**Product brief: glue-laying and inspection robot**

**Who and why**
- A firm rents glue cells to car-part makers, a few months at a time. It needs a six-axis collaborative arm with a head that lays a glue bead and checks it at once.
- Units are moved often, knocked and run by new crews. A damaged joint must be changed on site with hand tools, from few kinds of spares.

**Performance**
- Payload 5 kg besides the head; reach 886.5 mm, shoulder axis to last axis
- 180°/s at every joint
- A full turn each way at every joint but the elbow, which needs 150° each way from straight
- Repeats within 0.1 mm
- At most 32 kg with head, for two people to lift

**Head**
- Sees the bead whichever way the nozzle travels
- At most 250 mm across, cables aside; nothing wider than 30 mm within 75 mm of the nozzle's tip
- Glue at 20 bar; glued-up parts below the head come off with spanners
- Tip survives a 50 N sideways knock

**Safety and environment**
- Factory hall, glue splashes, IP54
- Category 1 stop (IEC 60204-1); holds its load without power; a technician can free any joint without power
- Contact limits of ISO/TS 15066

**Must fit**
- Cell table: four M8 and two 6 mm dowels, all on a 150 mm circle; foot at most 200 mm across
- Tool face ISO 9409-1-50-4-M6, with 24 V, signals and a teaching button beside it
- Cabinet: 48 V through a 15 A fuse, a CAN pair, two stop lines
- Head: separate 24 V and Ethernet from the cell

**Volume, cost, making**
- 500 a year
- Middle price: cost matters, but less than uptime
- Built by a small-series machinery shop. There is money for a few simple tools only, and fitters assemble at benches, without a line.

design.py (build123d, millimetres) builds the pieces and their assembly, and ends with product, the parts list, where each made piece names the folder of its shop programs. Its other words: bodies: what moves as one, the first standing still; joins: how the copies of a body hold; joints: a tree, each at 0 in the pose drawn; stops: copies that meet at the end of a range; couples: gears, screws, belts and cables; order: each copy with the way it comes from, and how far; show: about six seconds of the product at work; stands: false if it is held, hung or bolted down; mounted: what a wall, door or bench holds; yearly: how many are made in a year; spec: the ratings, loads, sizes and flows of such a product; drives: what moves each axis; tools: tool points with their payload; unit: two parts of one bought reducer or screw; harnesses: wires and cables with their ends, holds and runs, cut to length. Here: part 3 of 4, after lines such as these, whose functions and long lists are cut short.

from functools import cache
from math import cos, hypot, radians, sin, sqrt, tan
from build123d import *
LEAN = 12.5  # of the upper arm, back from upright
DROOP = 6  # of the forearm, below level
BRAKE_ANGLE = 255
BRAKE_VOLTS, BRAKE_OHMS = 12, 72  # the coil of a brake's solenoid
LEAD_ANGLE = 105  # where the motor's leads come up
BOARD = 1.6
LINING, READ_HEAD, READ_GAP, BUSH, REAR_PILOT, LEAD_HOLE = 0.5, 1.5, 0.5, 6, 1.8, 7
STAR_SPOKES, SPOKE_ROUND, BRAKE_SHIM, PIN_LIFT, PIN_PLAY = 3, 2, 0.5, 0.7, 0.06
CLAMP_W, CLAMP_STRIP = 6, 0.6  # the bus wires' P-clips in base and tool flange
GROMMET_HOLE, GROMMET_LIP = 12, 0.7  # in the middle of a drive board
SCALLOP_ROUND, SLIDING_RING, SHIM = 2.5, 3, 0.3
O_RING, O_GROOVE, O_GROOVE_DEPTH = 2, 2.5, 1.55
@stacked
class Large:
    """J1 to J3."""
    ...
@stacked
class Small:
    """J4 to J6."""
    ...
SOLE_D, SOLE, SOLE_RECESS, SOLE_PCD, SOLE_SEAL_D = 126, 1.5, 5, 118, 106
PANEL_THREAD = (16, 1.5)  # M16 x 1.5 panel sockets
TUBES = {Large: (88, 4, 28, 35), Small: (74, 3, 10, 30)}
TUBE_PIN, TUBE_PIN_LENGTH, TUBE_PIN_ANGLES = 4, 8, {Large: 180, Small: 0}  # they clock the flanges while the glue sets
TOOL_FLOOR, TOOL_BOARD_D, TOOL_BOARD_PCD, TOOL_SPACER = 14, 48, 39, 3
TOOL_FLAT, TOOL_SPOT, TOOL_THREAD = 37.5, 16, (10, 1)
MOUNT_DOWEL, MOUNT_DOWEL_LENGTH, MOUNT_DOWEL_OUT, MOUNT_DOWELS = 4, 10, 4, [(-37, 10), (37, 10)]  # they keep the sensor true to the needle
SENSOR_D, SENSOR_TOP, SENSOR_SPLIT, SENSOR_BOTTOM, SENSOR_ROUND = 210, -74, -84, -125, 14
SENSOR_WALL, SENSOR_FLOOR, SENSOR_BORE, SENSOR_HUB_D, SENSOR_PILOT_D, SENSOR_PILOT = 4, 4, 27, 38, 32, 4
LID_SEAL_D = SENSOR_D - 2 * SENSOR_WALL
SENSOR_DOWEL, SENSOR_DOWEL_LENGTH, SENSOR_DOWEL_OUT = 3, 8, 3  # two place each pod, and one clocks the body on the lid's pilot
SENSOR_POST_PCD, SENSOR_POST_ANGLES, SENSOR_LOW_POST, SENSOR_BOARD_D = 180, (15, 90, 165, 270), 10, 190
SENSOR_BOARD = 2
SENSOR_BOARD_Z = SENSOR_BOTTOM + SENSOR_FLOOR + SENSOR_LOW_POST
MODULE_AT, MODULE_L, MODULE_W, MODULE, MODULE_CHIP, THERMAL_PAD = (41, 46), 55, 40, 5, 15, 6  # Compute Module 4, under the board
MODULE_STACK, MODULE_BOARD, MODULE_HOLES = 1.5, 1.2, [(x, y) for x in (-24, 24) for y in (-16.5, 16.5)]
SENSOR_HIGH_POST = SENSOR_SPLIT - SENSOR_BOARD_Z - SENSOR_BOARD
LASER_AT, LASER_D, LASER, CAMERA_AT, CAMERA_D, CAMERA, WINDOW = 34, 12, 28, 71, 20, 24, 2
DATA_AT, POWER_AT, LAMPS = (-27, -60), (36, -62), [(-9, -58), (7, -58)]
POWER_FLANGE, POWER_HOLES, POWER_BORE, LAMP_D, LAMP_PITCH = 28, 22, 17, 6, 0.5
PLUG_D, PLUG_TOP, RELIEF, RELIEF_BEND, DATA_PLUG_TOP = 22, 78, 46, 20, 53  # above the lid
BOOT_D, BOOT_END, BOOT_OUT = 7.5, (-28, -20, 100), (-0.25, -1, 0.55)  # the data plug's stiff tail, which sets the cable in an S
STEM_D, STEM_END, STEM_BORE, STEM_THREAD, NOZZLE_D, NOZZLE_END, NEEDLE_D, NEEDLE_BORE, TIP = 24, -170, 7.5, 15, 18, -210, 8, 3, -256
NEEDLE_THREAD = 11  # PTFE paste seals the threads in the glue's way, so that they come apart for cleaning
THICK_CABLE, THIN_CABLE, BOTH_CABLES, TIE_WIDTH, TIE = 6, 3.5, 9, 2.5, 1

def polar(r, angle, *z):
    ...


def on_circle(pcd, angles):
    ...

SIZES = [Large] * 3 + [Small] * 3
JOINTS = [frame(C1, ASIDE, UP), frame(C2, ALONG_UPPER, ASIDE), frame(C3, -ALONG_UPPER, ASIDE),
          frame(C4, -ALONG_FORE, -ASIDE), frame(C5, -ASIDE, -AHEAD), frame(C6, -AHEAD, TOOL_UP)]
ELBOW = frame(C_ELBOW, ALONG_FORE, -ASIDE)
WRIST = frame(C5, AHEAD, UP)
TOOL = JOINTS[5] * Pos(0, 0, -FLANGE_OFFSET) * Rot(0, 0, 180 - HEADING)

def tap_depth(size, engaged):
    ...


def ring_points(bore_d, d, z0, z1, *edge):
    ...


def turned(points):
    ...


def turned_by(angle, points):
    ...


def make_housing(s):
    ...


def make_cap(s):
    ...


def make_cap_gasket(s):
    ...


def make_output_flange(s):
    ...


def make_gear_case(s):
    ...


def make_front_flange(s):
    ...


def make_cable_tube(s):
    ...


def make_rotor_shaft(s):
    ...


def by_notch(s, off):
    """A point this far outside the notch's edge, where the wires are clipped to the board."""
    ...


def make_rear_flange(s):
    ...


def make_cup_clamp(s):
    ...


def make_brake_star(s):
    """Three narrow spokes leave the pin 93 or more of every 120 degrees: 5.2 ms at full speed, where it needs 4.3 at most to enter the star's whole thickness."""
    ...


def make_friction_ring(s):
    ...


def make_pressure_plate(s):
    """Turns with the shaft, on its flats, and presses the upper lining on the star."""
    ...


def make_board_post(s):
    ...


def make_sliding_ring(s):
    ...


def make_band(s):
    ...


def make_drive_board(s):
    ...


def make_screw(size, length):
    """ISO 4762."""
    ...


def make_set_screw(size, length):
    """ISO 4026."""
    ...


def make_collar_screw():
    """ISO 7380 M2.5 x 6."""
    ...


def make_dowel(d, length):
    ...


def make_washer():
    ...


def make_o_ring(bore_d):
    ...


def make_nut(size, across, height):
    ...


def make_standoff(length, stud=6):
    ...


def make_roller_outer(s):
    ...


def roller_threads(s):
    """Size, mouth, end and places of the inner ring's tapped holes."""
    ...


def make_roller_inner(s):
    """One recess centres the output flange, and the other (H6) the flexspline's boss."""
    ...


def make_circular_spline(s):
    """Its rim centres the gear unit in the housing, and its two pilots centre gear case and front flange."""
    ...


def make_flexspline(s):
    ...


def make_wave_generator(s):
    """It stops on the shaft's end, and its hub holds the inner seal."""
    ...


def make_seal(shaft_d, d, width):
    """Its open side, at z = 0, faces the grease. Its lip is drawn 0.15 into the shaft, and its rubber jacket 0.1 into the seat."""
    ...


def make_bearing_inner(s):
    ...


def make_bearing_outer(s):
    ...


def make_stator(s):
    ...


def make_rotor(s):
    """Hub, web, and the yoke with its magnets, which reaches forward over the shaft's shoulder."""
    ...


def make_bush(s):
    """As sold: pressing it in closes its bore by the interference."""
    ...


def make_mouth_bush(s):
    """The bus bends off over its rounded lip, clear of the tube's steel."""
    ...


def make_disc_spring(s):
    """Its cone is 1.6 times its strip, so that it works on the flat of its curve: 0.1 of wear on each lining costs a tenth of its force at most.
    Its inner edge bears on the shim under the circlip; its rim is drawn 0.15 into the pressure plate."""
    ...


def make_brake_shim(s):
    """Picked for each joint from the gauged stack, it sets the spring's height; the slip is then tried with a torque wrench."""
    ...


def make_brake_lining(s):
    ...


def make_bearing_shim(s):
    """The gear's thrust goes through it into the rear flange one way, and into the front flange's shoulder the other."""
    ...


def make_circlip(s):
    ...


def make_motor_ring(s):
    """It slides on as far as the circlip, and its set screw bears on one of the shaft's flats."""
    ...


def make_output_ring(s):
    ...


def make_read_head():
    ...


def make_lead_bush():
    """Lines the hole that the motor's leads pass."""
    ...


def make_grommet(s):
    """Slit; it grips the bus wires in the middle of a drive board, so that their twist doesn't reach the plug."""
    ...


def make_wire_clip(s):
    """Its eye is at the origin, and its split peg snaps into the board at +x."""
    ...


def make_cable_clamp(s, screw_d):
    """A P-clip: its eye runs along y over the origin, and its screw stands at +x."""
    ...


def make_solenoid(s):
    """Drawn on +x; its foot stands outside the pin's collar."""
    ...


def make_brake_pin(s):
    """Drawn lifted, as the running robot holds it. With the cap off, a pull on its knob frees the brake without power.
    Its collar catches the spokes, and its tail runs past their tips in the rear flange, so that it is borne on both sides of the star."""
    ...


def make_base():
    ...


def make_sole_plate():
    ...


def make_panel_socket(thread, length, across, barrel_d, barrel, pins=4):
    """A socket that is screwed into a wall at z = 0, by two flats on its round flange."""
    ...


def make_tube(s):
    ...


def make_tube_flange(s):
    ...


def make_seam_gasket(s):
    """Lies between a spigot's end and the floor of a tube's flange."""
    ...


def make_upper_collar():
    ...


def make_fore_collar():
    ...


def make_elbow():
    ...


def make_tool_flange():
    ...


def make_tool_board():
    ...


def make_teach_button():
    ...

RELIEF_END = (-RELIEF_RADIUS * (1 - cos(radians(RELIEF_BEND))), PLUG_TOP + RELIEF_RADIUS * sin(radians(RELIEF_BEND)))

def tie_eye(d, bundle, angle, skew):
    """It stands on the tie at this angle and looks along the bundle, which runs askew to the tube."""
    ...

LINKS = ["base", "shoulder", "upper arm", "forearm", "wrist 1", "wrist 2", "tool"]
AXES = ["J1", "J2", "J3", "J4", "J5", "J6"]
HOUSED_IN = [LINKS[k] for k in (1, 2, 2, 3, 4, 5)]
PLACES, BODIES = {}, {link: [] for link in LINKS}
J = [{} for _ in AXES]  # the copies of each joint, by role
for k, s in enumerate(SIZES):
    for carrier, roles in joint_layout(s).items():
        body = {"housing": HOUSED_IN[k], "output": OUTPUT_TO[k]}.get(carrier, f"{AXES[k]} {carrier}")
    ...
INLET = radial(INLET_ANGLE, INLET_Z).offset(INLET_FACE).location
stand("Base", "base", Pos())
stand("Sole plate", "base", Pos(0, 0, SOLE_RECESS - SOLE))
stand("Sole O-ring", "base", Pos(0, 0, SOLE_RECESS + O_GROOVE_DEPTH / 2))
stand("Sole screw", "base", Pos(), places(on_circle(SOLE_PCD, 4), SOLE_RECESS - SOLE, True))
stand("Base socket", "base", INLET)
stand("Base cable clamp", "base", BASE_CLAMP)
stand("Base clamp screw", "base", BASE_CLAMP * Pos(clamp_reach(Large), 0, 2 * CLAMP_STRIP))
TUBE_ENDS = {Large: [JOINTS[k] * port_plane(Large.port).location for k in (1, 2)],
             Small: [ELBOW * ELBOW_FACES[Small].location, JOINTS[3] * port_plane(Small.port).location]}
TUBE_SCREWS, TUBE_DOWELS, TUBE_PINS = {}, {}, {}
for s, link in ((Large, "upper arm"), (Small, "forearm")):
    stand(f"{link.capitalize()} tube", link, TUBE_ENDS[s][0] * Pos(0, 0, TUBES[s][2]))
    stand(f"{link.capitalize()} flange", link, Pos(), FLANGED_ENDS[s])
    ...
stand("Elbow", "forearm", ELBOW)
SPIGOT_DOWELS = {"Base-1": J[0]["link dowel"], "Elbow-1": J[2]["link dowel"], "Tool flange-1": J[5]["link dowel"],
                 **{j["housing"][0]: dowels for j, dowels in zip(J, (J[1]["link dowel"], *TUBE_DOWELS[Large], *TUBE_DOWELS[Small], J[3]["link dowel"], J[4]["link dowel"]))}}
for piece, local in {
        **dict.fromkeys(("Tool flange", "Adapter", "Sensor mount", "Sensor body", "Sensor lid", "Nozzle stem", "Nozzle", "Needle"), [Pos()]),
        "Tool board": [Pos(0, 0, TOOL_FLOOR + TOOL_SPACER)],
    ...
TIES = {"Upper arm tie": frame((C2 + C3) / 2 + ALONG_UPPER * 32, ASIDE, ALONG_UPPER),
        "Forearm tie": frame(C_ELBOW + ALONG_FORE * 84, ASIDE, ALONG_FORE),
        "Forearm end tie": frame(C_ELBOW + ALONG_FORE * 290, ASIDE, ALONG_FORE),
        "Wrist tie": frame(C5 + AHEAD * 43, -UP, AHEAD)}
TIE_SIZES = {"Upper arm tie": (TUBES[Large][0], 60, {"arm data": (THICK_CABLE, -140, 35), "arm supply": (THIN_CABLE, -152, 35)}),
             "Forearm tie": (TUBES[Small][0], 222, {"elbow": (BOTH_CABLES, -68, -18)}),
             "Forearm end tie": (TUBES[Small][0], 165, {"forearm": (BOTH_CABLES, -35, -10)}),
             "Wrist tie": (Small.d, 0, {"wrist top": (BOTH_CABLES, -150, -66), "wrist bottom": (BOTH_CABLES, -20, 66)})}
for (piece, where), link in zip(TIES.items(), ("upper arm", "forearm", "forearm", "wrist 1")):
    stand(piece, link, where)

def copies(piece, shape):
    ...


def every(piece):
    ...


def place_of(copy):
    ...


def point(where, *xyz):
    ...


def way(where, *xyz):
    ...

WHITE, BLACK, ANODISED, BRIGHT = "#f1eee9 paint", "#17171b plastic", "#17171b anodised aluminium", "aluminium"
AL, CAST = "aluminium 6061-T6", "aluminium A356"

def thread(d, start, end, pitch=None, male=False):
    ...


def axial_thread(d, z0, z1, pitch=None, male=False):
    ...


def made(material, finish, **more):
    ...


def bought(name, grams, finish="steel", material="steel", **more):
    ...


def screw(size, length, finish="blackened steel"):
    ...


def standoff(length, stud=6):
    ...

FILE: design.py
def joint_pieces(s):
    g = s.grams
    motor = f"frameless servo motor {s.stator_d}x{s.stack} 48 V {s.motor} 3000 rpm, with leads"
    gear = f"strain wave reducer component set, high-torque cup type, size {s.size}, 100:1, hollow wave generator"
    roller = f"crossed roller bearing {s.roller_bore}x{s.roller_d}x{s.roller_back - s.roller_front}, sealed, with mounting holes"
    brake = (f"brake solenoid {BRAKE_VOLTS} V 2 W, {BRAKE_OHMS} ohm, cone pole, pulls in on 48 V for 50 ms, "
             f"with hardened {s.pin_d} mm collar pin, sprung out by 1.5 N, pull knob and leads")
    ball = {"bought": f"BEARING {s.bearing}"}
    return {f"{s.name} {role}": entry for role, entry in {
        "housing": made(CAST, WHITE),
        "cap": made("PC-ABS", BLACK),
        "cap gasket": made("foam", "black rubber"),
        "output flange": made("aluminium 7075-T6", BRIGHT),
        "gear case": made(AL, BRIGHT),
        "front flange": made(AL, BRIGHT),
        "cable tube": made("stainless steel 420", "stainless steel", threads=[axial_thread(s.tube_seat, s.tube_front, s.tube_thread, s.tube_pitch, True)]),
        "rotor shaft": made("stainless steel 420", "stainless steel"),
        "rear flange": made(AL, BRIGHT),
        "cup clamp": made("stainless steel 304", "stainless steel"),
        "brake star": made("spring steel", "blackened steel"),
        "friction ring": made("phosphor bronze", "bronze"),
        "pressure plate": made("stainless steel 304", "stainless steel"),
        "board post": made(AL, BRIGHT),
        "sliding ring": made("PTFE", "white plastic"),
        "band": made("rubber NBR", "black rubber"),
        "drive board": made("FR4", "green plastic"),
        "stator": bought(motor, g["stator"], "copper"),
        "rotor": bought(motor, g["rotor"]),
        "circular spline": bought(gear, g["ring"]),
        "flexspline": bought(gear, g["cup"]),
        "wave generator": bought(gear, g["cam"]),
        "output bearing outer": bought(roller, g["outer"]),
        "output bearing inner": bought(roller, g["inner"], threads=[thread(d, (*at, z0), (*at, z1)) for d, z0, z1, holes in roller_threads(s) for at in holes]),
        "rotor bearing inner": ball,
        "rotor bearing outer": ball,
        "shaft seal": bought(f"radial shaft seal {s.nose_d}x{s.seal_d}x{s.seal_width} NBR", s.seal_width - 1.5, "black rubber", "rubber NBR"),
        "inner seal": bought(f"radial shaft seal {s.tube_d}x{s.inner_seal_d}x{s.seal_width} NBR", s.seal_width - 2, "black rubber", "rubber NBR"),
        "bush": bought(f"dry-running PEEK compound plain bush {s.tube_d}x{s.bush_d}x{BUSH}, 5 m/s, 250 C", 0.5, "grey plastic", "PEEK"),
        "disc spring": bought(f"disc spring {s.shaft_d + 0.4}x{s.spring_d}x{s.spring_strip}, free height {s.spring_free}, {s.spring_force} N fitted",
                              round(s.spring_d ** 2 * s.spring_strip / 280, 1), "steel", "spring steel", flexible=True),
        "brake lining": bought(f"dry friction lining {s.shaft_d + 0.2}x{s.lining_d}x{LINING}, friction 0.4", round(s.lining_d ** 2 / 2500, 1), "#6b5a45 plastic", "phenolic laminate"),
        "bearing shim": bought(f"shim ring for a {s.bearing_d} mm bore, {SHIM} thick, picked in steps of 0.05 for an end play under 0.05", round(s.bearing_d / 80, 1)),
        "brake shim": bought(f"shim ring for a {s.shaft_d} mm shaft, {BRAKE_SHIM} thick, picked from 0.1 to 0.9 in steps of 0.05", round(s.shaft_d / 20, 1)),
        "mouth bush": bought(f"push-in nylon edge bush for a {s.tube_bore} mm bore, bell mouth", round(s.tube_bore / 25, 1), "white plastic", "PA6"),
        "board washer": {"bought": "ISO7089 M2.5"},
        "cup dowel": {"bought": f"ISO2338 {s.cup_dowel}x{s.cup_dowel_length}"},
        "tube nut": bought(f"thin hexagon nut M{s.tube_seat}x{s.tube_pitch}, {s.nut_flats} across flats", round(s.nut * s.nut_flats ** 2 / 330, 1), "stainless steel",
                           "stainless steel 304", threads=[axial_thread(s.tube_seat, 0, s.nut, s.tube_pitch)]),
        "circlip": bought(f"circlip DIN 471 {s.shaft_d}x{s.clip}", 1.5, "blackened steel", "spring steel", flexible=True),
        "motor encoder ring": bought(f"magnetic encoder ring on hub {s.shaft_d}x{s.outer_ring_d}, 17 bit", s.shaft_d * s.ring / 3 - 5, "dark grey paint",
                                     threads=[thread(s.ring_screw, *[(0, d / 2, s.ring_screw_z) for d in (s.outer_ring_d, s.shaft_d)])]),
        "encoder set screw": {"bought": f"ISO4026 M{s.ring_screw}x{2 * s.ring_screw:g}", "finish": "stainless steel"},
        "output encoder ring": bought(f"magnetic absolute encoder ring on steel press-fit hub {s.tube_seat}x{s.inner_ring_d}, 19 bit", s.tube_d - 10, "dark grey paint"),
        "read head": bought("magnetic encoder read head 3.3 V, SPI, surface mount", 0.1, BLACK, "plastic"),
        "wire clip": bought(f"push-in cable clip {s.bundle} mm", 0.2, "white plastic", "PA6", flexible=True),
        "lead bush": bought(f"rubber sleeve grommet for a {LEAD_HOLE} mm hole", 0.1, "black rubber", "silicone"),
        "grommet": bought(f"slit rubber grommet for a {GROMMET_HOLE} mm hole, bore {s.bundle}", 0.5, "black rubber", "silicone"),
        "solenoid": bought(brake, g["coil"], "zinc steel"),
        "brake pin": bought(brake, g["pin"]),
        "standoff": standoff(s.standoff),
        "link dowel": {"bought": f"ISO2338 {s.link_dowel}x{s.link_dowel_length}"},
        "dowel": {"bought": f"ISO2338 {s.dowel}x{s.dowel_length}"},
        **{role: screw(*size) for role, size in joint_screws(s).items()}}.items()}


def joint_screws(s):
    return {"rear screw": (3, 16), "gear screw": (s.gear_screw, s.gear_screw_length), "bearing screw": (s.roller_screw, s.roller_screw_length),
            "solenoid screw": (2.5, 8), "board screw": (2.5, 30 if s is Large else 25), "cap screw": (3, 8), "cup screw": (s.cup_screw, s.cup_screw_length),
            "output screw": (s.out_screw, s.out_screw_length), "link screw": (s.link_screw, s.link_screw_length)}


SCREWS = {"Sole screw": (3, 8), "Base clamp screw": (3, 6), "Tool board screw": (2.5, 10), "Adapter screw": (6, 12), "Stalk screw": (5, 25), "Mount screw": (5, 16),
          "Pod screw": (4, 12), "Lid screw": (3, 12), "Power socket screw": (2.5, 8), "Module screw": (2.5, 8)}
BRIGHT_SCREWS = ("Mount screw", "Lid screw")
O_RINGS = {"Sole O-ring": SOLE_SEAL_D, "Lid O-ring": LID_SEAL_D, "Hub O-ring": SENSOR_PILOT_D}


def screws(piece):
    size, _, role = piece.partition(" ")
    return copies(piece, make_screw(*(SCREWS.get(piece) or joint_screws({"Large": Large, "Small": Small}[size])[role])))


def all_pieces():
    stem_socket = tap_depth(12, STEM_THREAD)
    pieces = {
        **joint_pieces(Large), **joint_pieces(Small),
        "Base": made(CAST, "#17171b paint"),
        "Sole plate": made("aluminium 5052-H32", BRIGHT),
        "Base socket": bought("M16 hybrid panel socket, 60 V, 2 pins 16 A and 4 signal pins, with potted leads", 28, "nickel", "brass", threads=[axial_thread(16, 0, -8, 1.5, True)]),
        **{clamp: bought(f"nylon P-clip {s.bundle} mm", round(s.bundle / 25, 2), "white plastic", "PA6", flexible=True)
           for clamp, s in (("Base cable clamp", Large), ("Tool cable clamp", Small))},
        "Upper arm tube": made(AL, WHITE),
        "Upper arm flange": made(AL, BRIGHT),
        "Upper arm collar": made("PC-ABS", BLACK),
        "Upper arm gasket": made("foam", "black rubber"),
        "Elbow": made(CAST, WHITE),
        "Forearm tube": made(AL, WHITE),
        "Forearm flange": made(AL, BRIGHT),
        "Forearm collar": made(AL, WHITE),
        "Forearm gasket": made("foam", "black rubber"),
        "Tube pin": {"bought": f"ISO2338 {TUBE_PIN}x{TUBE_PIN_LENGTH}"},
        **{ring: {"bought": f"ORING {d}x{O_RING}", "finish": "black rubber", "material": "rubber NBR"} for ring, d in O_RINGS.items()},
        "Collar screw": {"bought": "ISO7380 M2.5x6", "finish": "stainless steel"},
        "Tool flange": made(AL, ANODISED),
        "Tool board": made("FR4", "green plastic"),
        "Tool board spacer": bought(f"spacer 2.7x5x{TOOL_SPACER}", 0.1, "white plastic", "PA6"),
        "Tool socket": bought("M8 panel socket, 8 pins, 30 V 1.5 A, with leads", 9, "nickel", "brass", threads=[axial_thread(10, 0, -10, 1, True)]),
        "Teach button": bought("sealed push button M10, 24 V 0.1 A", 6, BLACK, "brass", threads=[axial_thread(10, 0, -12, 1, True)]),
        "Adapter": made(AL, ANODISED),
        "Adapter dowel": {"bought": "ISO2338 6x12"},
        "Sensor mount": made(AL, ANODISED, threads=[axial_thread(12, SENSOR_TOP, SENSOR_TOP + stem_socket)]),
        "Mount dowel": {"bought": f"ISO2338 {MOUNT_DOWEL}x{MOUNT_DOWEL_LENGTH}"},
        **dict.fromkeys(("Lid dowel", "Pod dowel"), {"bought": f"ISO2338 {SENSOR_DOWEL}x{SENSOR_DOWEL_LENGTH}"}),
        "Sensor body": made(AL, ANODISED),
        "Sensor lid": made(AL, ANODISED),
        "Optics pod": made(AL, ANODISED),
        "Laser": bought("line laser module 450 nm, 5 V 0.4 W, 12 x 28, with a datum flat", 12, "brass", "brass"),
        "Camera": bought("USB camera module with lens, 5 V 0.8 W, 20 x 24, with a datum flat", 16, BLACK, "aluminium"),
        "Laser window": bought("glass window 11.9 x 2", 0.6, "clear", "glass"),
        "Camera window": bought("glass band-pass filter 450 nm 19.9 x 2", 1.6, "clear", "glass"),
        "Optics set screw": {"bought": "ISO4026 M4x8", "finish": "blackened steel"},
        "Sensor board": made("FR4", "green plastic"),
        "Compute module": bought("Raspberry Pi Compute Module 4, 4 GB, 32 GB eMMC, 5 V 6 W", 12, "green plastic", "FR4"),
        "Module socket": bought("board-to-board socket Hirose DF40C-100DS-0.4V, surface mount", 0.2, BLACK, "plastic"),
        "Module spacer": bought(f"spacer 2.7x5x{MODULE_STACK}", 0.2, "brass", "brass"),
        "Module nut": {"bought": "ISO4032 M2.5"},
        "Thermal pad": bought(f"self-adhesive thermal gap pad {MODULE_W}x{MODULE_W}x{THERMAL_PAD}, 6 W/mK", 22, "grey rubber", "silicone"),
        "Sensor board standoff": standoff(SENSOR_LOW_POST, SENSOR_FLOOR),
        "Sensor lid standoff": standoff(SENSOR_HIGH_POST),
        "Lamp": bought("panel LED indicator M6 x 0.5, red, 10 mA, with leads", 1, "#e0443a plastic", "PC", threads=[axial_thread(LAMP_D, 0, -12, LAMP_PITCH, True)]),
        "Data socket": bought("M12 D-coded panel socket, 4 pins, with leads", 20, "nickel", "brass",
                              threads=[axial_thread(16, 0, -10, 1.5, True), axial_thread(12, 3, 13, 1, True)]),
        "Data plug": bought("M12 D-coded cable plug, screened", 38, "nickel", "brass", threads=[axial_thread(12, 4, 13, 1)]),
        "Data plug boot": bought("M12 D-coded cable plug, screened", 2, "black rubber", "rubber NBR"),
        "Power socket": bought("circular flange socket, shell 18, 4 pins, 5 A, with leads", 24, "nickel", "zinc", threads=[axial_thread(18, 2, 20, 1, True)]),
        "Power plug": bought("circular cable plug, shell 18, 4 pins, with spring sleeve", 85, "nickel", "zinc", threads=[axial_thread(18, 12, 20, 1)]),
        "Dust cap": bought("dust cap for shell 18", 16, "nickel", "zinc"),
        "Cap loop": bought("wire rope loop", 1.2, "stainless steel", "stainless steel 304", flexible=True),
        "Tether": bought("wire rope tether with eyes", 3, "stainless steel", "stainless steel 304", flexible=True),
        **{tie: bought("nylon cable tie", 1.5, "white plastic" if tie == "Forearm tie" else BLACK, "PA6", flexible=True) for tie in (*TIES, "Cap tie")},
        "Nozzle stem": made(AL, ANODISED, threads=[axial_thread(12, SENSOR_TOP, SENSOR_TOP + STEM_THREAD, male=True), axial_thread(12, STEM_END, STEM_END + stem_socket)]),
        "Nozzle": made(AL, ANODISED, threads=[axial_thread(12, STEM_END, STEM_END + STEM_THREAD, male=True), axial_thread(6, NOZZLE_END, NOZZLE_END + tap_depth(6, NEEDLE_THREAD))]),
        "Needle": made("aluminium 7075-T6", ANODISED, threads=[axial_thread(6, NOZZLE_END, NOZZLE_END + NEEDLE_THREAD, male=True)]),
        **{piece: screw(*size, "stainless steel" if piece in BRIGHT_SCREWS else "blackened steel") for piece, size in SCREWS.items()}}
    return {name: entry if "bought" in entry else {"folder": name.lower().replace(" ", "_"), **entry} for name, entry in pieces.items()}


def all_joins():
    joins = []
    for j in J:
        for held, holder, how in (("stator", "housing", "press"), ("shaft seal", "front flange", "press"), ("sliding ring", "housing", "press"),
                                  ("rotor", "rotor shaft", "glue"), ("wave generator", "rotor shaft", "press"), ("bush", "rotor shaft", "press"),
                                  ("rotor bearing inner", "rotor shaft", "press"), ("circlip", "rotor shaft", "snap"),
                                  ("friction ring", "rotor shaft", "press"), ("inner seal", "wave generator", "press"),
                                  ("output encoder ring", "cable tube", "press"), ("dowel", "output bearing inner", "press"),
                                  ("cup dowel", "output bearing inner", "press"), ("mouth bush", "cable tube", "press"),
                                  ("band", "output flange", "press"), ("read head", "drive board", "solder"), ("wire clip", "drive board", "snap"),
                                  ("lead bush", "rear flange", "press"), ("grommet", "drive board", "snap")):
            joins += [[copy, j[holder][0], how] for copy in j[held]]
        joins.append([j["rotor bearing outer"][1], j["rear flange"][0], "press"])
    for s, link in ((Large, "Upper arm"), (Small, "Forearm")):
        joins += [[flange, f"{link} tube-1", "glue"] for flange in every(f"{link} flange")] + [[pin, f"{link} tube-1", "press"] for pin in TUBE_PINS[s]]
    joins.append(["Elbow-1", "Forearm tube-1", "glue"])
    joins += [[dowel, f"Optics pod-{k // 2 + 1}", "press"] for k, dowel in enumerate(every("Pod dowel"))]
    joins += [[dowel, "Sensor lid-1", "press"] for dowel in every("Mount dowel")] + [["Lid dowel-1", "Sensor body-1", "press"]]
    joins += [[dowel, spigot, "press"] for spigot, dowels in SPIGOT_DOWELS.items() for dowel in dowels]
    joins += [[window, pod, "glue"] for piece in ("Laser window", "Camera window") for window, pod in zip(every(piece), every("Optics pod"))]
    joins += [[copy, "Sensor board-1", "solder"] for copy in every("Module socket")] + [["Thermal pad-1", "Sensor body-1", "glue"]]
    # The loop lies round the dust cap, and it is the cap's tie that pinches it there
    return joins + [["Adapter dowel-1", "Adapter-1", "press"], ["Cap tie-1", "Power plug-1", "tie"], ["Cap tie-1", "Dust cap-1", "tie"],
                    ["Tether-1", "Dust cap-1", "linked"], ["Cap loop-1", "Dust cap-1", "tie"], ["Upper arm tie-1", "Upper arm tube-1", "tie"],
                    ["Forearm tie-1", "Forearm tube-1", "tie"], ["Forearm end tie-1", "Forearm tube-1", "tie"], ["Wrist tie-1", J[4]["housing"][0], "tie"]]


# ---------------------------------------------------------------- joints and drives
RATIO, SPEED, TURN, ELBOW_TURN = 100, 180, 360, 165
ELBOW_BENT = 90 + LEAN + DROOP


def all_joints():
    joints = []
    for k, (name, where) in enumerate(zip(AXES, JOINTS)):
        joints.append({"name": name, "type": "hinge", "on": LINKS[k], "moves": LINKS[k + 1], "at": point(where, 0, 0, 0), "axis": way(where, 0, 0, 1),
                       "range": [ELBOW_BENT - ELBOW_TURN, ELBOW_BENT + ELBOW_TURN] if name == "J3" else [-TURN, TURN]})
    for k, (name, where, s) in enumerate(zip(AXES, JOINTS, SIZES)):
        joints.append({"name": f"{name} rotor", "type": "hinge", "on": HOUSED_IN[k], "moves": f"{name} rotor", "at": point(where, 0, 0, 0), "axis": way(where, 0, 0, 1)})
        # The star is a slip clutch: the disc spring clamps it between two linings, and it gives when the pin catches it at speed.
        joints.append({"name": f"{name} clutch", "type": "hinge", "on": f"{name} rotor", "moves": f"{name} star", "at": point(where, 0, 0, s.star_z + s.star / 2),
                       "axis": way(where, 0, 0, 1), "holds_by": J[k]["brake lining"][1:] + J[k]["brake star"]})
        joints.append({"name": f"{name} brake", "type": "slide", "on": HOUSED_IN[k], "moves": f"{name} brake", "at": point(where, *polar(s.pin_at, BRAKE_ANGLE, s.coil_z)),
                       "axis": way(where, 0, 0, -1), "range": [0, s.stroke], "holds_by": J[k]["solenoid"] + J[k]["brake pin"]})
    return joints


# ---------------------------------------------------------------- order of assembly
def put(names, where=None, side=1, travel=60):
    names = [names] if isinstance(names, str) else names
    return {"put": names} if where is None else {"put": names, "from": way(where, 0, 0, side), "travel": travel}


def driven(names, travel=25):
    """Each along its own axis, crosswise."""
    half = (len(names) + 1) // 2
    return [put(name, place_of(name), 1, travel) for k in range(half) for name in names[k::half]]


def group(name, *steps):
    return {"group": name, "steps": list(steps)}


def dowelled(spigot):
    return [put(spigot), *driven(SPIGOT_DOWELS[spigot], 15)]


def joint_steps(k):
    j, name, where, far = J[k], AXES[k], JOINTS[k], SIZES[k].d + 20
    rear, front = (lambda names, side=side: put(j.get(names, names) if isinstance(names, str) else names, where, side, far) for side in (1, -1))
    bearings = [list(pair) for pair in zip(j["rotor bearing inner"], j["rotor bearing outer"])]
    return [
        group(f"{name} cam", put(j["wave generator"]), front("inner seal")),
        group(f"{name} flange", put(j["front flange"]), front("shaft seal")),
        group(f"{name} shaft", put(j["rotor shaft"]), rear("rotor"), front(bearings[0]), rear(bearings[1]), rear("bush"), front(f"@{name} flange"), front(f"@{name} cam")),
        # The ring is meshed with the round cup in plain view. The wave generator goes in last, turning, and a dial shows an even mesh before the unit is housed.
        group(f"{name} gear", put(j["output bearing outer"] + j["output bearing inner"]), front("dowel"),
              *map(rear, ("cup dowel", "flexspline", "cup clamp", "cup screw", "gear case", "circular spline", f"@{name} shaft", "gear screw"))),
        group(f"{name} tube", put(j["cable tube"]), rear("output encoder ring")),
        group(f"{name} board", put(j["drive board"]), front("read head"), rear("wire clip"), rear("grommet")),
        group(name, *dowelled(j["housing"][0]), rear("stator"), *map(front, (f"@{name} gear", "bearing screw", "sliding ring", "output flange", "output screw")),
              *map(rear, ("bearing shim", "rear flange", "rear screw", "lead bush", "friction ring", j["brake lining"][:1], "brake star", j["brake lining"][1:],
                          "pressure plate", "disc spring", "brake shim", "circlip", "motor encoder ring")),
              *driven(j["encoder set screw"], 10), rear(f"@{name} tube"), front("tube nut"), front("mouth bush"),
              *map(rear, (j["solenoid"] + j["brake pin"], "solenoid screw", "standoff", "board post", f"@{name} board", "board washer", "board screw")))]


def seam_steps(k):
    # The band is a closed ring: it waits on the housing, and is pulled over the screws
    return [*driven(J[k]["link screw"], 45), {"put": J[k]["band"], "in_place": "opened"}]


def tube_steps(s, link, *more):
    return group(link, put(f"{link} tube-1"), *[put(copy, place_of(copy), -1, 70) for piece in ("collar", "flange", "gasket") for copy in every(f"{link} {piece}")],
                 *more, *driven(TUBE_PINS[s], 15))


def tube_screw_steps(s, link, end):
    """The collar is slid back along the tube while the screws go in."""
    aside = {every(f"{link} collar")[end]: way(TUBE_ENDS[s][end], 0, 0, TUBES[s][2] + 5)}
    return [{**step, "aside": aside} for step in driven(TUBE_SCREWS[s][end], 45)]


def all_steps():
    above, below = (lambda names, travel=60, side=side: put(every(names) if names in PLACES else names, TOOL, side, travel) for side in (1, -1))
    steps = [step for k in range(6) for step in joint_steps(k)]
    steps += [tube_steps(Large, "Upper arm"), group("elbow", *dowelled("Elbow-1")), tube_steps(Small, "Forearm", put("@elbow", TUBE_ENDS[Small][0], -1, 70)),
              group("tool flange", *dowelled("Tool flange-1"), above("Tool board spacer"), above("Tool board"), above("Tool cable clamp"), above("Tool board screw"),
                    *driven(["Tool socket-1", "Teach button-1"]))]
    for k in range(4):
        optics = [f"{piece}-{k + 1}" for piece in ("Laser", "Camera")]
        steps.append(group(f"pod {k + 1}", put(f"Optics pod-{k + 1}"), *driven(every("Pod dowel")[2 * k:2 * k + 2], 15),
                           *[put(name, place_of(name), -1, 45) for name in optics], *driven(every("Optics set screw")[2 * k:2 * k + 2])))
    steps += [group("lid", put("Sensor lid-1"), *map(above, ("Mount dowel", "Data socket", "Power socket", "Power socket screw", "Lamp")), below("Lid O-ring")),
              group("sensor board", put("Sensor board-1"), *map(below, ("Module socket", "Module spacer", "Compute module", "Module screw")), above("Module nut")),
              group("sensor", put("Sensor body-1"), above("Lid dowel"),
                    *[step for k in range(4) for step in (below(f"@pod {k + 1}"), put(every("Pod screw")[2 * k:2 * k + 2], TOOL))],
                    *map(above, ("Thermal pad", "Sensor board standoff", "@sensor board", "Sensor lid standoff", "Hub O-ring", "@lid", "Lid screw")),
                    # The closed sensor is powered, aimed and focused over a target; only then are its windows glued in.
                    *[put(name, place_of(name), -1, 12) for name in every("Laser window") + every("Camera window")]),
              group("adapter", put("Adapter-1"), above("Adapter dowel")),
              *dowelled("Base-1"), *driven(["Base socket-1"]),
              put("@J1", JOINTS[0]), *seam_steps(0),
              *[put(every(piece), Pos(), -1, 20) for piece in ("Base cable clamp", "Base clamp screw", "Sole O-ring", "Sole plate", "Sole screw")],
              put("@J2", JOINTS[1]), *seam_steps(1),
              put("@Upper arm", TUBE_ENDS[Large][0]), *tube_screw_steps(Large, "Upper arm", 0),
              put("@J3", TUBE_ENDS[Large][1], -1), *tube_screw_steps(Large, "Upper arm", 1),
              put("@Forearm", JOINTS[2], -1), *seam_steps(2),
              put("@J4", TUBE_ENDS[Small][1], -1), *tube_screw_steps(Small, "Forearm", -1),
              *driven(every("Collar screw"), 10),
              put("@J5", JOINTS[3], -1), *seam_steps(3),
              put("@J6", JOINTS[4], -1), *seam_steps(4),
              below("@tool flange"), *seam_steps(5)]
    steps += [put(j[role], where, 1, 70) for j, where in zip(J, JOINTS) for role in ("cap gasket", "cap", "cap screw")]
    return steps + [*map(below, ("@adapter", "Adapter screw", "Sensor mount", "Stalk screw", "@sensor")), above("Mount screw", 25),
                    *[below(piece, 100) for piece in ("Nozzle stem", "Nozzle", "Needle")], put(["Data plug-1", "Data plug boot-1"], TOOL, 1, 20), above("Power plug", 20),
                    {"put": ["Cap tie-1"], "in_place": "tied"}, put("Dust cap-1", place_of("Dust cap-1"), 1, 20),
                    *[{"put": [rope], "in_place": "threaded"} for rope in ("Cap loop-1", "Tether-1")],
                    *[{"put": [f"{tie}-1"], "in_place": "tied"} for tie in TIES]]


# ---------------------------------------------------------------- wiring
# Sockets on the boards: x and y of the mouth, the way it faces (or its row runs, if it looks up), and whether it looks up.
DRIVE_SOCKETS = {Large: {"J1": (*polar(32, 132), 312, False), "J2": (23, -22, 35, False), "J3": (14, 29, 170, False), "J4": (*polar(36, 222), 132, True),
                         "J5": (*polar(24, 200), 110, True), "J6": (34, -28, 35, True), "J7": (*polar(26, 163), 343, False)},
                 Small: {"J1": (*polar(18.5, 138), 318, False), "J2": (15.5, -14, 45, False), "J3": (7.5, 17.5, 170, False), "J4": (*polar(26, 221), 131, True)}}
TOOL_SOCKETS = {"J1": (-11, -2, 90, False), "J2": (0, -3, 90, True), "J3": (9, -3, 0, True)}
SENSOR_SOCKETS = {"J1": (44, -44, 45, True), "J2": (-42, -46, 90, True), "J3": (-22, -80, 0, True), "J4": (22, -80, 0, True),
                  **{f"J{5 + k}": (*turned_by(90 * k, [(62, 20)])[0], 90 * (k % 2), True) for k in range(4)},
                  **{f"J{9 + k}": (*polar(51, 90 * k), 90 * k + 90, True) for k in range(4)}}
# Supply: the cabinet gives 48 V, 15 A (720 W, and twice that for a second; a usual program takes 200 W) and CAN at the base's socket, through
#   a 15 A fuse. The controller shares this power out among the axes, and gives the wrist 240 W at most. The bus goes from board to board:
#   AWG16 silicone on XT30 plugs as far as J3, then through that board's 5 A fuse to AWG20 on Nano-Fit plugs. The tool board has a 1 A fuse,
#   and ends CAN, a twisted pair of its own all the way, with 120 ohms. Wires and plugs bear the fuse before them without end.
# Each drive board makes 3.3 V, 0.15 A (controller, CAN, encoder heads, which are soldered to it). Its three half bridges feed the motor at J3:
#   large 9.8 A, peak 14 A, by AWG16 PTFE and an MR30 plug (15 A); small 2.2 A, peak 5 A, by AWG22 PTFE and a Nano-Fit plug (6 A).
# Stop: two more 48 V lines come from the delayed contacts of the cabinet's safety relay, each through a 0.5 A fuse, and nothing in the arm can
#   feed them. GATE alone makes the gate drivers' 12 V, and HOLD alone lifts the brakes' pins (J4). The stop is of category 1
#   (IEC 60204-1): at the button the drives brake under power. With the gear's friction on its side, a large motor's 2.5 N m peak gives 250 N m,
#   and stops the loaded J2 from full speed in 0.4 s. Each drive then drops its pin into the standing star, and lays a spoke against it. The relay
#   opens HOLD after 0.6 s and GATE after 0.7 s, whatever the drives do. If the mains fail, the cabinet's buffer and the braking motors keep up
#   the 48 V for the same stop. Only if a drive fails does a pin meet a running star, and then the clutch brakes. The cabinet's brake chopper
#   (54 V) stays on the arm's side of its contactors, and each drive board has a suppressor diode.
# Start: one joint after another, a second apart, turns its spoke off the pin and lifts the pin with the whole 48 V for 50 ms (0.67 A).
#   The brake's switch then chops the coil down to its own voltage, which holds the pin and takes 42 mA from HOLD.
# The tool board makes 24 V, 0.4 A for the tool socket (J2) and 3.3 V for itself, and reads the teach button (J3).
# The inspection head has its own 24 V, 0.6 A (1 A fuse) and Ethernet, by two cables outside the arm. Its board makes 5 V, 2.3 A for the compute
#   module, the cameras (J5 to J8), the lasers (J9 to J12) and the lamps (J3, J4), and 3.3 V for the USB hub.
MAIN_FUSE, WRIST_FUSE = 15, 5
BUS = {"+48V": "red", "GND": "black", "CANH": "yellow", "CANL": "green", "GATE": "orange", "HOLD": "violet"}
BUS_NETS, POWER_NETS, CAN = list(BUS), ["GND", "+48V"], ["CANH", "CANL"]
CAN_PAIR = 1.6  # across two fine-stranded cores in thin ETFE, twisted every 20 mm, without a jacket
ETHERNET = [("TXP", "yellow"), ("RXP", "white"), ("TXN", "orange"), ("RXN", "blue")]  # M12, D-coded
ETHERNET_PLUG = ["TXP", "TXN", "RXN", "RXP"]  # on the sensor's board each pair lies side by side
# The bus plugs of a drive board: nets, free length from the grommet or the clip, and the service loop, by its heights over the board
BUS_PLUGS = {Large: {"J1": (POWER_NETS, 60, [(0, -5, 12), (-9, -9, 14), (-16, -3, 8), (-12, 5, 4)]), "J5": (BUS_NETS[2:], 42, [(-4, -1, 13), (-15, -5, 15)]),
                     "J2": (POWER_NETS, 60, [(48, 2, 13), (41, 9, 13), (33, 5, 7), (36, -5, 5)]), "J6": (BUS_NETS[2:], 42, [(46, -9, 13), (38, -21, 15)]),
                     "J7": (BUS_NETS, 27, [(-4.5, 1.5, 8)])},
             Small: {"J1": (BUS_NETS, 42, [(1, -3, 9), (-5, -7, 11), (-10, -4, 7), (-6, 1, 3.5)]),
                     "J2": (BUS_NETS, 40, [(29, 3, 11), (23, 6, 11), (19, 4, 7), (22, -1, 5)])}}
# The slack loop in a port's bay, from the neighbour's cable tube to the channel
PORT_LOOPS = {Large: [(62, -6, 12), (52, 4, 32), (54, 30, 30), (58, 41, 6), (66, 26, -22), (70, 0, -36), (68, -28, -24), (60, -38, 2), (54, -20, 22)],
              Small: [(42, -2, 7), (36, 5, 23), (35, 23, 22), (36, 29, 4), (40, 18, -13), (42, 0, -20), (39, -18, -12), (35, -27, 4), (35, -14, 12)]}
# The service loops of the head's cables: free length, and way about J5's centre. Those from the plugs pass over J5's neck and hang behind J6,
# and give J5 and J6 a full turn each way
DATA_LOOP = 880, [(156, -117, -61), (148, -146, -50), (173, -119, -15), (182, -83, 13), (144, -68, 31), (86, -46, 43), (57, 0, 45), (56, 32, 32),
                  (56, 44, -5), (58, 30, -50), (60, 5, -120), (30, 0, -160), (0, 25, -140), (28, 40, -55), (46, 46, -5), (36, 38, 36), (30, 4, 48)]
SUPPLY_LOOP = 680, [(158, -27, -30), (144, -38, -12), (121, -46, 5), (92, -47, 20), (68, -37, 33), (56, -8, 46), (59, 22, 40), (66, 46, 10),
                    (80, 52, -40), (88, 51, -90), (75, 58, -120), (55, 62, -100), (48, 58, -50), (48, 52, 0), (38, 34, 36), (32, 5, 46)]
WRIST_LOOP = 510, [(30, 20, -60), (20, 50, -115), (-5, 90, -165), (-40, 135, -160), (-50, 130, -105), (-35, 80, -55), (-44, 56, -15), (-60, 60, 18)]
# Other free lengths
LENGTHS = {"Base bus": 400, "Shoulder bus": 420, "Upper arm bus": 420, "Forearm bus": 560, "Wrist bus": 292, "Tool bus": 290, "Base socket": 52, "Tool plug": 11,
           "Large motor": 44, "Large brake": 22, "Small motor": 33, "Small brake": 22, "Tool socket leads": 60, "Teach button leads": 45,
           "Sensor supply": 95, "Sensor data": 90, "Lamp leads": 80, "Camera leads": 50, "Laser leads": 46}


def socket(board, ref, threaded=False, **more):
    """threaded: the plug doesn't pass the wires' way, so its housing goes on afterwards."""
    return {"board": board, "ref": ref, **({"fitted_in_place": True} if threaded else {}), **more}


def leads(copy, where, at, out, pitch, row=(0, 1, 0)):
    return {"on": copy, "by": "lead", "at": point(where, *at), "out": way(where, *out), "row": way(where, *row), "pitch": pitch}


def led(where, *points):
    return [point(where, *p) for p in points]


def hold(copy, z, along=(0, 0, 1), **more):
    return {"by": copy, "at": point(place_of(copy), 0, 0, z), "along": way(place_of(copy), *along), **more}


def main_run(name, via):
    """From a to b. The bus lies loose in a braid that keeps it from chafing, and data leads are twisted."""
    kind = " ".join(word for word in name.split() if not word.isdigit())
    cover = {"cover": "braid"} if kind.endswith("bus") else {"cover": "twisted"} if kind in ("Sensor data", "Camera leads") else {}
    return {"via": ["a", LENGTHS[kind], *via, "b"], **cover}


def harness(name, after, a, b, via, rows, kind=None, plug=None):
    """plug: the nets on the pins of b, where their order isn't that of a."""
    return {"name": name, "after": after, "ends": {"a": a, "b": b}, "holds": {}, "runs": [main_run(kind or name, via)],
            "wires": [[net, f"a.{pin}", f"b.{plug.index(net) + 1 if plug else pin}", wire, amps] for pin, (net, wire, amps) in enumerate(rows, 1)]}


def tube_way(k):
    """From the grommet down the cable tube."""
    return led(JOINTS[k], (0, 0, SIZES[k].deck), (0, 0, 0), (0, 0, SIZES[k].tube_front))


def port_way(k, loop=False):
    """From the port up the channel to the clip. Behind a joint, a slack loop round the port's bay takes most of its turns."""
    s, (x, y) = SIZES[k], by_notch(SIZES[k], -2.2)
    return led(JOINTS[k], *(PORT_LOOPS[s] if loop else [(s.hollow + 3, y / 2, s.spigot_bore / 6), (x + 2, y, s.floor)]))


def board_side(k, inner, **more):
    """Where a bus ends on a drive board: its hold, and the end, nets, free length and way of each plug."""
    s, j = SIZES[k], J[k]
    refs = ["J7"] if inner and k == 2 else [ref for ref in (("J1", "J5") if inner else ("J2", "J6")) if ref in BUS_PLUGS[s]]
    plugs = {f"{AXES[k]} {ref}": (socket(j["drive board"][0], ref, inner, **more), nets, length, led(JOINTS[k] * Pos(0, 0, s.board_top), *points))
             for ref, (nets, length, points) in BUS_PLUGS[s].items() if ref in refs}
    return hold(j["grommet"][0], BOARD / 2, **more) if inner else hold(j["wire clip"][0], 1.5), plugs


def bus(name, after, a, via, b, power, amps):
    """It is gripped at both sides of its joint, so that no twist or pull reaches a plug."""
    sides = {"a": a, "b": b}
    first, last = ({net: f"{plug}.{pin}" for plug, (_, nets, _, _) in plugs.items() for pin, net in enumerate(nets, 1)} for _, plugs in (a, b))
    return {"name": name, "after": after, "holds": {side: grip for side, (grip, _) in sides.items()},
            "ends": {plug: end for _, plugs in (a, b) for plug, (end, *_) in plugs.items()},
            "runs": [main_run(name, via), *[[side, length, *points, plug] for side, (_, plugs) in sides.items() for plug, (_, _, length, points) in plugs.items()]],
            "wires": [["WRIST>+48V" if first[net].endswith("J7.1") else net, first[net], last[net],
                       *((f"{power} {colour}", amps) if net in POWER_NETS else (f"AWG26 flex {colour}", 0.25))]
                      for net, colour in BUS.items() if net in last and net not in CAN],
            "cables": [{"kind": "2x0.14 twisted pair robot cable", "d": CAN_PAIR, "from": first["CANH"].split(".")[0], "to": last["CANH"].split(".")[0],
                        "cores": [[net, first[net].split(".")[1], last[net].split(".")[1], BUS[net], 0.05] for net in CAN]}]}


def bus_harnesses():
    # A joint comes off with its lead in the cable tube: the plugs at the far end pass the neighbour's channel.
    inner, outer = ([board_side(k, side) for k in range(6)] for side in (True, False))
    heavy, light = ("AWG16 silicone", MAIN_FUSE), ("AWG20 flex", WRIST_FUSE)
    pins = {str(pin): point(INLET, *at, -8) for pin, at in enumerate(on_circle(PANEL_THREAD[0] / 2.5, len(BUS)), 1)}
    inlet = {"on": "Base socket-1", "by": "lead", "at": point(INLET, 0, 0, -8), "out": way(INLET, 0, 0, -1), "pins": pins}
    base = (hold("Base cable clamp-1", Large.bundle / 2 + CLAMP_STRIP, (0, 1, 0), after="Base clamp screw-1"),
            {"inlet": (inlet, BUS_NETS, LENGTHS["Base socket"], [[-14, 34, 41], [-28, 21, 38]])})
    tool = (hold("Tool cable clamp-1", Small.bundle / 2 + CLAMP_STRIP, (0, 1, 0)), {"tool": (socket("Tool board-1", "J1"), BUS_NETS[:4], LENGTHS["Tool plug"], [])})
    base_loop = [[28, 30, 40], [44, 0, 32], [32, -32, 22], [0, -45, 14], [-30, -33, 10], [-36, -4, 12], [-14, 8, 27]]
    tool_loop = led(TOOL, (2, 5, 39), (-2, 18, 30), (-18, 12, 27), (-21, -6, 38), (-10, -19, 48), (8, -20, 50), (20, -8, 46), (21, 8, 36), (11, 16, 26))
    return [bus("Base bus", "@J1", base, base_loop + tube_way(0)[::-1], inner[0], *heavy),
            bus("Shoulder bus", "@J2", inner[1], tube_way(1) + port_way(0, True), outer[0], *heavy),
            bus("Upper arm bus", "@J3", outer[1], [*port_way(1)[::-1], *[point(end, 0, 0, 30) for end in TUBE_ENDS[Large]], *port_way(2)], outer[2], *heavy),
            bus("Forearm bus", "@J4", inner[2], [*tube_way(2), point(ELBOW, 15, 0, -18), *[point(end, 0, 0, 20) for end in TUBE_ENDS[Small]], *port_way(3)], outer[3], *light),
            bus("Wrist 1 bus", "@J5", inner[3], tube_way(3) + port_way(4, True), outer[4], *light),
            bus("Wrist 2 bus", "@J6", inner[4], tube_way(4) + port_way(5, True), outer[5], *light),
            bus("Tool bus", "Tool cable clamp-1", board_side(5, True, after="@tool flange"), tube_way(5) + tool_loop, tool, light[0], 0.3)]


def joint_harnesses(k):
    s, j, after = SIZES[k], J[k], f"@{AXES[k]} board"
    board, motor, brake, top = j["drive board"][0], JOINTS[k] * Rot(0, 0, LEAD_ANGLE), JOINTS[k] * Rot(0, 0, BRAKE_ANGLE), s.coil_z + s.coil_height
    size, amps, pitch = (16, 9.8, 2.1) if s is Large else (22, 2.2, 1.2)
    coil_amps = round(BRAKE_VOLTS / BRAKE_OHMS, 2)
    return [harness(f"{AXES[k]} motor", after, leads(j["stator"][0], motor, (s.lead_at, 0, s.stack_back + s.turns), (0, 0, 1), pitch), socket(board, "J3", True),
                    led(motor, (s.lead_at, 0, s.board_z - 3)), [(net, f"AWG{size} PTFE {colour}", amps) for net, colour in zip("UVW", ("brown", "black", "blue"))], f"{s.name} motor"),
            harness(f"{AXES[k]} brake", after, leads(j["solenoid"][0], brake, (s.pin_at, -s.coil / 2, top - 2), (0, -1, 0), 1.2, (1, 0, 0)), socket(board, "J4"),
                    led(brake, (s.pin_at + 1.5, -s.coil - 1, s.board_top + 13)), [("HOLD", "AWG26 PTFE violet", coil_amps), ("BRAKE", "AWG26 PTFE white", coil_amps)], f"{s.name} brake")]

def head_harnesses():
    board, top = "Sensor board-1", SENSOR_BOARD_Z + SENSOR_BOARD
    io = zip(("+24V", "GND", "DI1", "DI2", "DO1", "DO2", "AI1", "AI2"), ("brown", "white", "grey", "blue", "green", "yellow", "red", "pink"))

    def lead(name, after, copy, z, out, pitch, to, rows, via, plug=None):
        return harness(name, after, leads(copy, place_of(copy), (0, 0, z), (0, 0, out), pitch), to, via, rows, plug=plug)

    out = [lead("Tool socket leads", "Tool socket-1", "Tool socket-1", -10, -1, 0.9, socket("Tool board-1", "J2", True), [(net, f"AWG28 PTFE {colour}", 0.4 if net in ("+24V", "GND") else 0.1) for net, colour in io],
                led(TOOL, (-2, -20, 26), (-12, -15, 32), (-16, -4, 35), (-7, -1, 36))),
           lead("Teach button leads", "Teach button-1", "Teach button-1", -12, -1, 1.3, socket("Tool board-1", "J3"), [("TEACH", "AWG28 PTFE white", 0.01), ("GND", "AWG28 PTFE black", 0.01)],
                led(TOOL, (19, -4, 27), (15, -14, 30), (8, -11, 33))),
           lead("Sensor supply", "Sensor lid standoff-1", "Power socket-1", -11, -1, 2, socket(board, "J1"), [("+24V", "AWG26 PTFE red", 0.6), ("GND", "AWG26 PTFE black", 0.6)],
                led(TOOL, (22, -60, top + 10), (12, -42, top + 14), (30, -34, top + 20))),
           lead("Sensor data", "Sensor lid standoff-1", "Data socket-1", -10, -1, 1.5, socket(board, "J2"),
                [(net, f"AWG26 PTFE {colour}", 0.02) for net, colour in ETHERNET],
                led(TOOL, (-16, -56, top + 10), (-12, -38, top + 14), (-28, -34, top + 20)), ETHERNET_PLUG)]
    for k, (x, y) in enumerate(LAMPS):
        out.append(lead(f"Lamp {k + 1} leads", "Sensor lid standoff-1", f"Lamp-{k + 1}", -12, -1, 1.5, socket(board, f"J{3 + k}", True, keyed="by the length of the leads"),
                        [(f"LAMP{k}", "AWG28 PTFE red", 0.01), ("GND", "AWG28 PTFE black", 0.01)], led(TOOL, (x, y - 14, top + 8), (x, y - 32, top + 16), (2.4 * x, y - 32, top + 20))))
    for k, pod in enumerate(PLACES["Optics pod"]):
        high = top - SENSOR_BOTTOM + 13
        out += [lead(f"Camera {k + 1} leads", "@sensor board", f"Camera-{k + 1}", 0, 1, 1, socket(board, f"J{5 + k}"),
                     [(net, f"AWG28 PTFE {colour}", amps) for net, colour, amps in (("+5V", "red", 0.16), (f"DM{k}", "white", 0.01), (f"DP{k}", "green", 0.01), ("GND", "black", 0.16))],
                     led(pod, (CAMERA_AT + 1, 2, high - 14), (CAMERA_AT - 4, 12, high))),
                lead(f"Laser {k + 1} leads", "@sensor board", f"Laser-{k + 1}", 0, 1, 1.2, socket(board, f"J{9 + k}"),
                     [("+5V", "AWG28 PTFE red", 0.08), (f"LASER{k}", "AWG28 PTFE black", 0.08)], led(pod, (LASER_AT, 0, high - 12), (LASER_AT + 9, 0, high)))]
    return out


def outside_harness():
    """The head's data cable and its braided supply pair. They are tied on at both sides of each joint, or pair of joints, with the slack that its
    whole travel takes; from the upper arm they go on to the cell's controller."""
    eyes = {name: (tie, TIES[tie] * tie_eye(d, *eye)) for tie, (d, _, grips) in TIE_SIZES.items() for name, eye in grips.items()}
    data, supply = place_of("Data plug-1"), place_of("Power plug-1")
    ends = {"data": {"on": "Data socket-1", "drawn": "Data plug boot-1", "by": "M12 4", "at": point(data, *BOOT_END), "out": way(data, *BOOT_OUT)},
            "supply": {"on": "Power socket-1", "drawn": "Power plug-1", "by": "M17 4", "at": point(supply, RELIEF_END[0], 0, RELIEF_END[1]),
                       "out": way(supply, -sin(radians(RELIEF_BEND)), 0, cos(radians(RELIEF_BEND)))},
            **{f"cell {name}": {"by": "open", "body": "upper arm", "at": point(TIES["Upper arm tie"], *polar(87, angle, -80)), "out": way(TIES["Upper arm tie"], *polar(1, 40, 0.8))}
               for name, angle in (("data", -121), ("supply", -128))}}
    bare = [["data", DATA_LOOP[0], *led(WRIST, *DATA_LOOP[1]), "wrist top"],
            ["elbow", 385, [-25, 12, 553], [-10, 55, 526], [-16, 98, 488], [-54, 118, 444], [-104, 72, 400], "arm data", 96, "cell data"]]
    braided = [["supply", SUPPLY_LOOP[0], *led(WRIST, *SUPPLY_LOOP[1]), "wrist top"],
               ["wrist top", 106, *led(WRIST, (49, -40, 22), (50, -45, 0), (48, -37, -26)), "wrist bottom"],
               ["wrist bottom", WRIST_LOOP[0], *led(WRIST, *WRIST_LOOP[1]), "forearm"],
               ["forearm", 213, [21, -148, 527], [-1, -105, 534], "elbow"],
               ["elbow", 370, [-30, 12, 555], [-30, 55, 535], [-45, 98, 500], [-80, 112, 450], [-112, 65, 400], "arm supply", 96, "cell supply"]]
    return {"name": "Head cables", "after": "Tether-1", "ends": ends, "runs": bare + [{"via": via, "cover": "braid"} for via in braided],
            "holds": {name: {"by": f"{tie}-1", "at": point(eye, 0, 0, 0), "along": way(eye, 0, 0, 1)} for name, (tie, eye) in eyes.items()},
            "cables": [{"kind": "4x0.14 screened robot cable", "d": THICK_CABLE, "from": "data", "to": "cell data",
                        "cores": [[net, str(pin), str(pin), colour, 0.02] for pin, (net, colour) in enumerate(ETHERNET, 1)]}],
            "wires": [[net, f"supply.{pin}", f"cell supply.{pin}", f"AWG22 flex {colour}", 0.6] for pin, net, colour in ((1, "+24V", "brown"), (2, "GND", "black"))]}


def all_harnesses():
    return bus_harnesses() + [h for k in range(6) for h in joint_harnesses(k)] + head_harnesses() + [outside_harness()]


if __name__ == "__main__":
    assembly = Compound(children=[
        *copies("Base", make_base()),  # Base
        *copies("Sole plate", make_sole_plate()),  # Sole plate
        *copies("Sole O-ring", make_o_ring(SOLE_SEAL_D)),  # Sole O-ring
        *copies("Base socket", make_panel_socket(PANEL_THREAD[0], 8, 19, 16, 18, len(BUS))),  # Base socket
        *copies("Base cable clamp", make_cable_clamp(Large, 3)),  # Base cable clamp
        *copies("Large housing", make_housing(Large)),  # Large housing
        *copies("Large cap", make_cap(Large)),  # Large cap
        *copies("Large cap gasket", make_cap_gasket(Large)),  # Large cap gasket
        *copies("Large output flange", make_output_flange(Large)),  # Large output flange
        *copies("Large gear case", make_gear_case(Large)),  # Large gear case
        *copies("Large front flange", make_front_flange(Large)),  # Large front flange
        *copies("Large cable tube", make_cable_tube(Large)),  # Large cable tube
        *copies("Large rotor shaft", make_rotor_shaft(Large)),  # Large rotor shaft
        *copies("Large rear flange", make_rear_flange(Large)),  # Large rear flange
        *copies("Large cup clamp", make_cup_clamp(Large)),  # Large cup clamp
        *copies("Large brake star", make_brake_star(Large)),  # Large brake star
        *copies("Large friction ring", make_friction_ring(Large)),  # Large friction ring
        *copies("Large pressure plate", make_pressure_plate(Large)),  # Large pressure plate
        *copies("Large board post", make_board_post(Large)),  # Large board post
        *copies("Large sliding ring", make_sliding_ring(Large)),  # Large sliding ring
        *copies("Large band", make_band(Large)),  # Large band
        *copies("Large drive board", make_drive_board(Large)),  # Large drive board
        *copies("Large stator", make_stator(Large)),  # Large stator
        *copies("Large rotor", make_rotor(Large)),  # Large rotor
        *copies("Large circular spline", make_circular_spline(Large)),  # Large circular spline
        *copies("Large flexspline", make_flexspline(Large)),  # Large flexspline
        *copies("Large wave generator", make_wave_generator(Large)),  # Large wave generator
        *copies("Large output bearing outer", make_roller_outer(Large)),  # Large output bearing outer
        *copies("Large output bearing inner", make_roller_inner(Large)),  # Large output bearing inner
        *copies("Large rotor bearing inner", make_bearing_inner(Large)),  # Large rotor bearing inner
        *copies("Large rotor bearing outer", make_bearing_outer(Large)),  # Large rotor bearing outer
        *copies("Large shaft seal", make_seal(Large.nose_d, Large.seal_d, Large.seal_width)),  # Large shaft seal
        *copies("Large inner seal", make_seal(Large.tube_d, Large.inner_seal_d, Large.seal_width)),  # Large inner seal
        *copies("Large tube nut", make_nut(Large.tube_seat, Large.nut_flats, Large.nut)),  # Large tube nut
        *copies("Large bush", make_bush(Large)),  # Large bush
        *copies("Large disc spring", make_disc_spring(Large)),  # Large disc spring
        *copies("Large brake shim", make_brake_shim(Large)),  # Large brake shim
        *copies("Large circlip", make_circlip(Large)),  # Large circlip
        *copies("Large brake lining", make_brake_lining(Large)),  # Large brake lining
        *copies("Large bearing shim", make_bearing_shim(Large)),  # Large bearing shim
        *copies("Large encoder set screw", make_set_screw(Large.ring_screw, 2 * Large.ring_screw)),  # Large encoder set screw
        *copies("Large motor encoder ring", make_motor_ring(Large)),  # Large motor encoder ring
        *copies("Large output encoder ring", make_output_ring(Large)),  # Large output encoder ring
        *copies("Large solenoid", make_solenoid(Large)),  # Large solenoid
        *copies("Large brake pin", make_brake_pin(Large)),  # Large brake pin
        *copies("Large read head", make_read_head()),  # Large read head
        *copies("Large wire clip", make_wire_clip(Large)),  # Large wire clip
        *copies("Large lead bush", make_lead_bush()),  # Large lead bush
        *copies("Large grommet", make_grommet(Large)),  # Large grommet
        *copies("Large standoff", make_standoff(Large.standoff)),  # Large standoff
        *copies("Large link dowel", make_dowel(Large.link_dowel, Large.link_dowel_length)),  # Large link dowel
        *copies("Large dowel", make_dowel(Large.dowel, Large.dowel_length)),  # Large dowel
        *copies("Large cup dowel", make_dowel(Large.cup_dowel, Large.cup_dowel_length)),  # Large cup dowel
        *copies("Large mouth bush", make_mouth_bush(Large)),  # Large mouth bush
        *copies("Large board washer", make_washer()),  # Large board washer
        *screws("Large rear screw"),  # Large rear screw
        *screws("Large gear screw"),  # Large gear screw
        *screws("Large bearing screw"),  # Large bearing screw
        *screws("Large solenoid screw"),  # Large solenoid screw
        *screws("Large board screw"),  # Large board screw
        *screws("Large cap screw"),  # Large cap screw
        *screws("Large cup screw"),  # Large cup screw
        *screws("Large output screw"),  # Large output screw
        *screws("Large link screw"),  # Large link screw
        *copies("Small housing", make_housing(Small)),  # Small housing
        *copies("Small cap", make_cap(Small)),  # Small cap
        *copies("Small cap gasket", make_cap_gasket(Small)),  # Small cap gasket
        *copies("Small output flange", make_output_flange(Small)),  # Small output flange
        *copies("Small gear case", make_gear_case(Small)),  # Small gear case
        *copies("Small front flange", make_front_flange(Small)),  # Small front flange
        *copies("Small cable tube", make_cable_tube(Small)),  # Small cable tube
        *copies("Small rotor shaft", make_rotor_shaft(Small)),  # Small rotor shaft
        *copies("Small rear flange", make_rear_flange(Small)),  # Small rear flange
        *copies("Small cup clamp", make_cup_clamp(Small)),  # Small cup clamp
        *copies("Small brake star", make_brake_star(Small)),  # Small brake star
        *copies("Small friction ring", make_friction_ring(Small)),  # Small friction ring
        *copies("Small pressure plate", make_pressure_plate(Small)),  # Small pressure plate
        *copies("Small board post", make_board_post(Small)),  # Small board post
        *copies("Small sliding ring", make_sliding_ring(Small)),  # Small sliding ring
        *copies("Small band", make_band(Small)),  # Small band
        *copies("Small drive board", make_drive_board(Small)),  # Small drive board
        *copies("Small stator", make_stator(Small)),  # Small stator
        *copies("Small rotor", make_rotor(Small)),  # Small rotor
        *copies("Small circular spline", make_circular_spline(Small)),  # Small circular spline
        *copies("Small flexspline", make_flexspline(Small)),  # Small flexspline
        *copies("Small wave generator", make_wave_generator(Small)),  # Small wave generator
        *copies("Small output bearing outer", make_roller_outer(Small)),  # Small output bearing outer
        *copies("Small output bearing inner", make_roller_inner(Small)),  # Small output bearing inner
        *copies("Small rotor bearing inner", make_bearing_inner(Small)),  # Small rotor bearing inner
        *copies("Small rotor bearing outer", make_bearing_outer(Small)),  # Small rotor bearing outer
        *copies("Small shaft seal", make_seal(Small.nose_d, Small.seal_d, Small.seal_width)),  # Small shaft seal
        *copies("Small inner seal", make_seal(Small.tube_d, Small.inner_seal_d, Small.seal_width)),  # Small inner seal
        *copies("Small tube nut", make_nut(Small.tube_seat, Small.nut_flats, Small.nut)),  # Small tube nut
        *copies("Small bush", make_bush(Small)),  # Small bush
        *copies("Small disc spring", make_disc_spring(Small)),  # Small disc spring
        *copies("Small brake shim", make_brake_shim(Small)),  # Small brake shim
        *copies("Small circlip", make_circlip(Small)),  # Small circlip
        *copies("Small brake lining", make_brake_lining(Small)),  # Small brake lining
        *copies("Small bearing shim", make_bearing_shim(Small)),  # Small bearing shim
        *copies("Small encoder set screw", make_set_screw(Small.ring_screw, 2 * Small.ring_screw)),  # Small encoder set screw
        *copies("Small motor encoder ring", make_motor_ring(Small)),  # Small motor encoder ring
        *copies("Small output encoder ring", make_output_ring(Small)),  # Small output encoder ring
        *copies("Small solenoid", make_solenoid(Small)),  # Small solenoid
        *copies("Small brake pin", make_brake_pin(Small)),  # Small brake pin
        *copies("Small read head", make_read_head()),  # Small read head
        *copies("Small wire clip", make_wire_clip(Small)),  # Small wire clip
        *copies("Small lead bush", make_lead_bush()),  # Small lead bush
        *copies("Small grommet", make_grommet(Small)),  # Small grommet
        *copies("Small standoff", make_standoff(Small.standoff)),  # Small standoff
        *copies("Small link dowel", make_dowel(Small.link_dowel, Small.link_dowel_length)),  # Small link dowel
        *copies("Small dowel", make_dowel(Small.dowel, Small.dowel_length)),  # Small dowel
        *copies("Small cup dowel", make_dowel(Small.cup_dowel, Small.cup_dowel_length)),  # Small cup dowel
        *copies("Small mouth bush", make_mouth_bush(Small)),  # Small mouth bush
        *copies("Small board washer", make_washer()),  # Small board washer
        *screws("Small rear screw"),  # Small rear screw
        *screws("Small gear screw"),  # Small gear screw
        *screws("Small bearing screw"),  # Small bearing screw
        *screws("Small solenoid screw"),  # Small solenoid screw
        *screws("Small board screw"),  # Small board screw
        *screws("Small cap screw"),  # Small cap screw
        *screws("Small cup screw"),  # Small cup screw
        *screws("Small output screw"),  # Small output screw
        *screws("Small link screw"),  # Small link screw
        *copies("Upper arm tube", make_tube(Large)),  # Upper arm tube
        *copies("Upper arm flange", make_tube_flange(Large)),  # Upper arm flange
        *copies("Upper arm collar", make_upper_collar()),  # Upper arm collar
        *copies("Upper arm gasket", make_seam_gasket(Large)),  # Upper arm gasket
        *copies("Elbow", make_elbow()),  # Elbow
        *copies("Forearm tube", make_tube(Small)),  # Forearm tube
        *copies("Forearm flange", make_tube_flange(Small)),  # Forearm flange
        *copies("Forearm collar", make_fore_collar()),  # Forearm collar
        *copies("Forearm gasket", make_seam_gasket(Small)),  # Forearm gasket
        *copies("Tube pin", make_dowel(TUBE_PIN, TUBE_PIN_LENGTH)),  # Tube pin
        *copies("Collar screw", make_collar_screw()),  # Collar screw
        *copies("Tool flange", make_tool_flange()),  # Tool flange
        *copies("Tool board", make_tool_board()),  # Tool board
        *copies("Tool board spacer", turned(ring_points(2.7, 5, 0, TOOL_SPACER))),  # Tool board spacer
        *copies("Tool cable clamp", make_cable_clamp(Small, 2.5)),  # Tool cable clamp
        *copies("Tool socket", make_panel_socket(TOOL_THREAD[0], 10, 13, 8, 6, 8)),  # Tool socket
        *copies("Teach button", make_teach_button()),  # Teach button
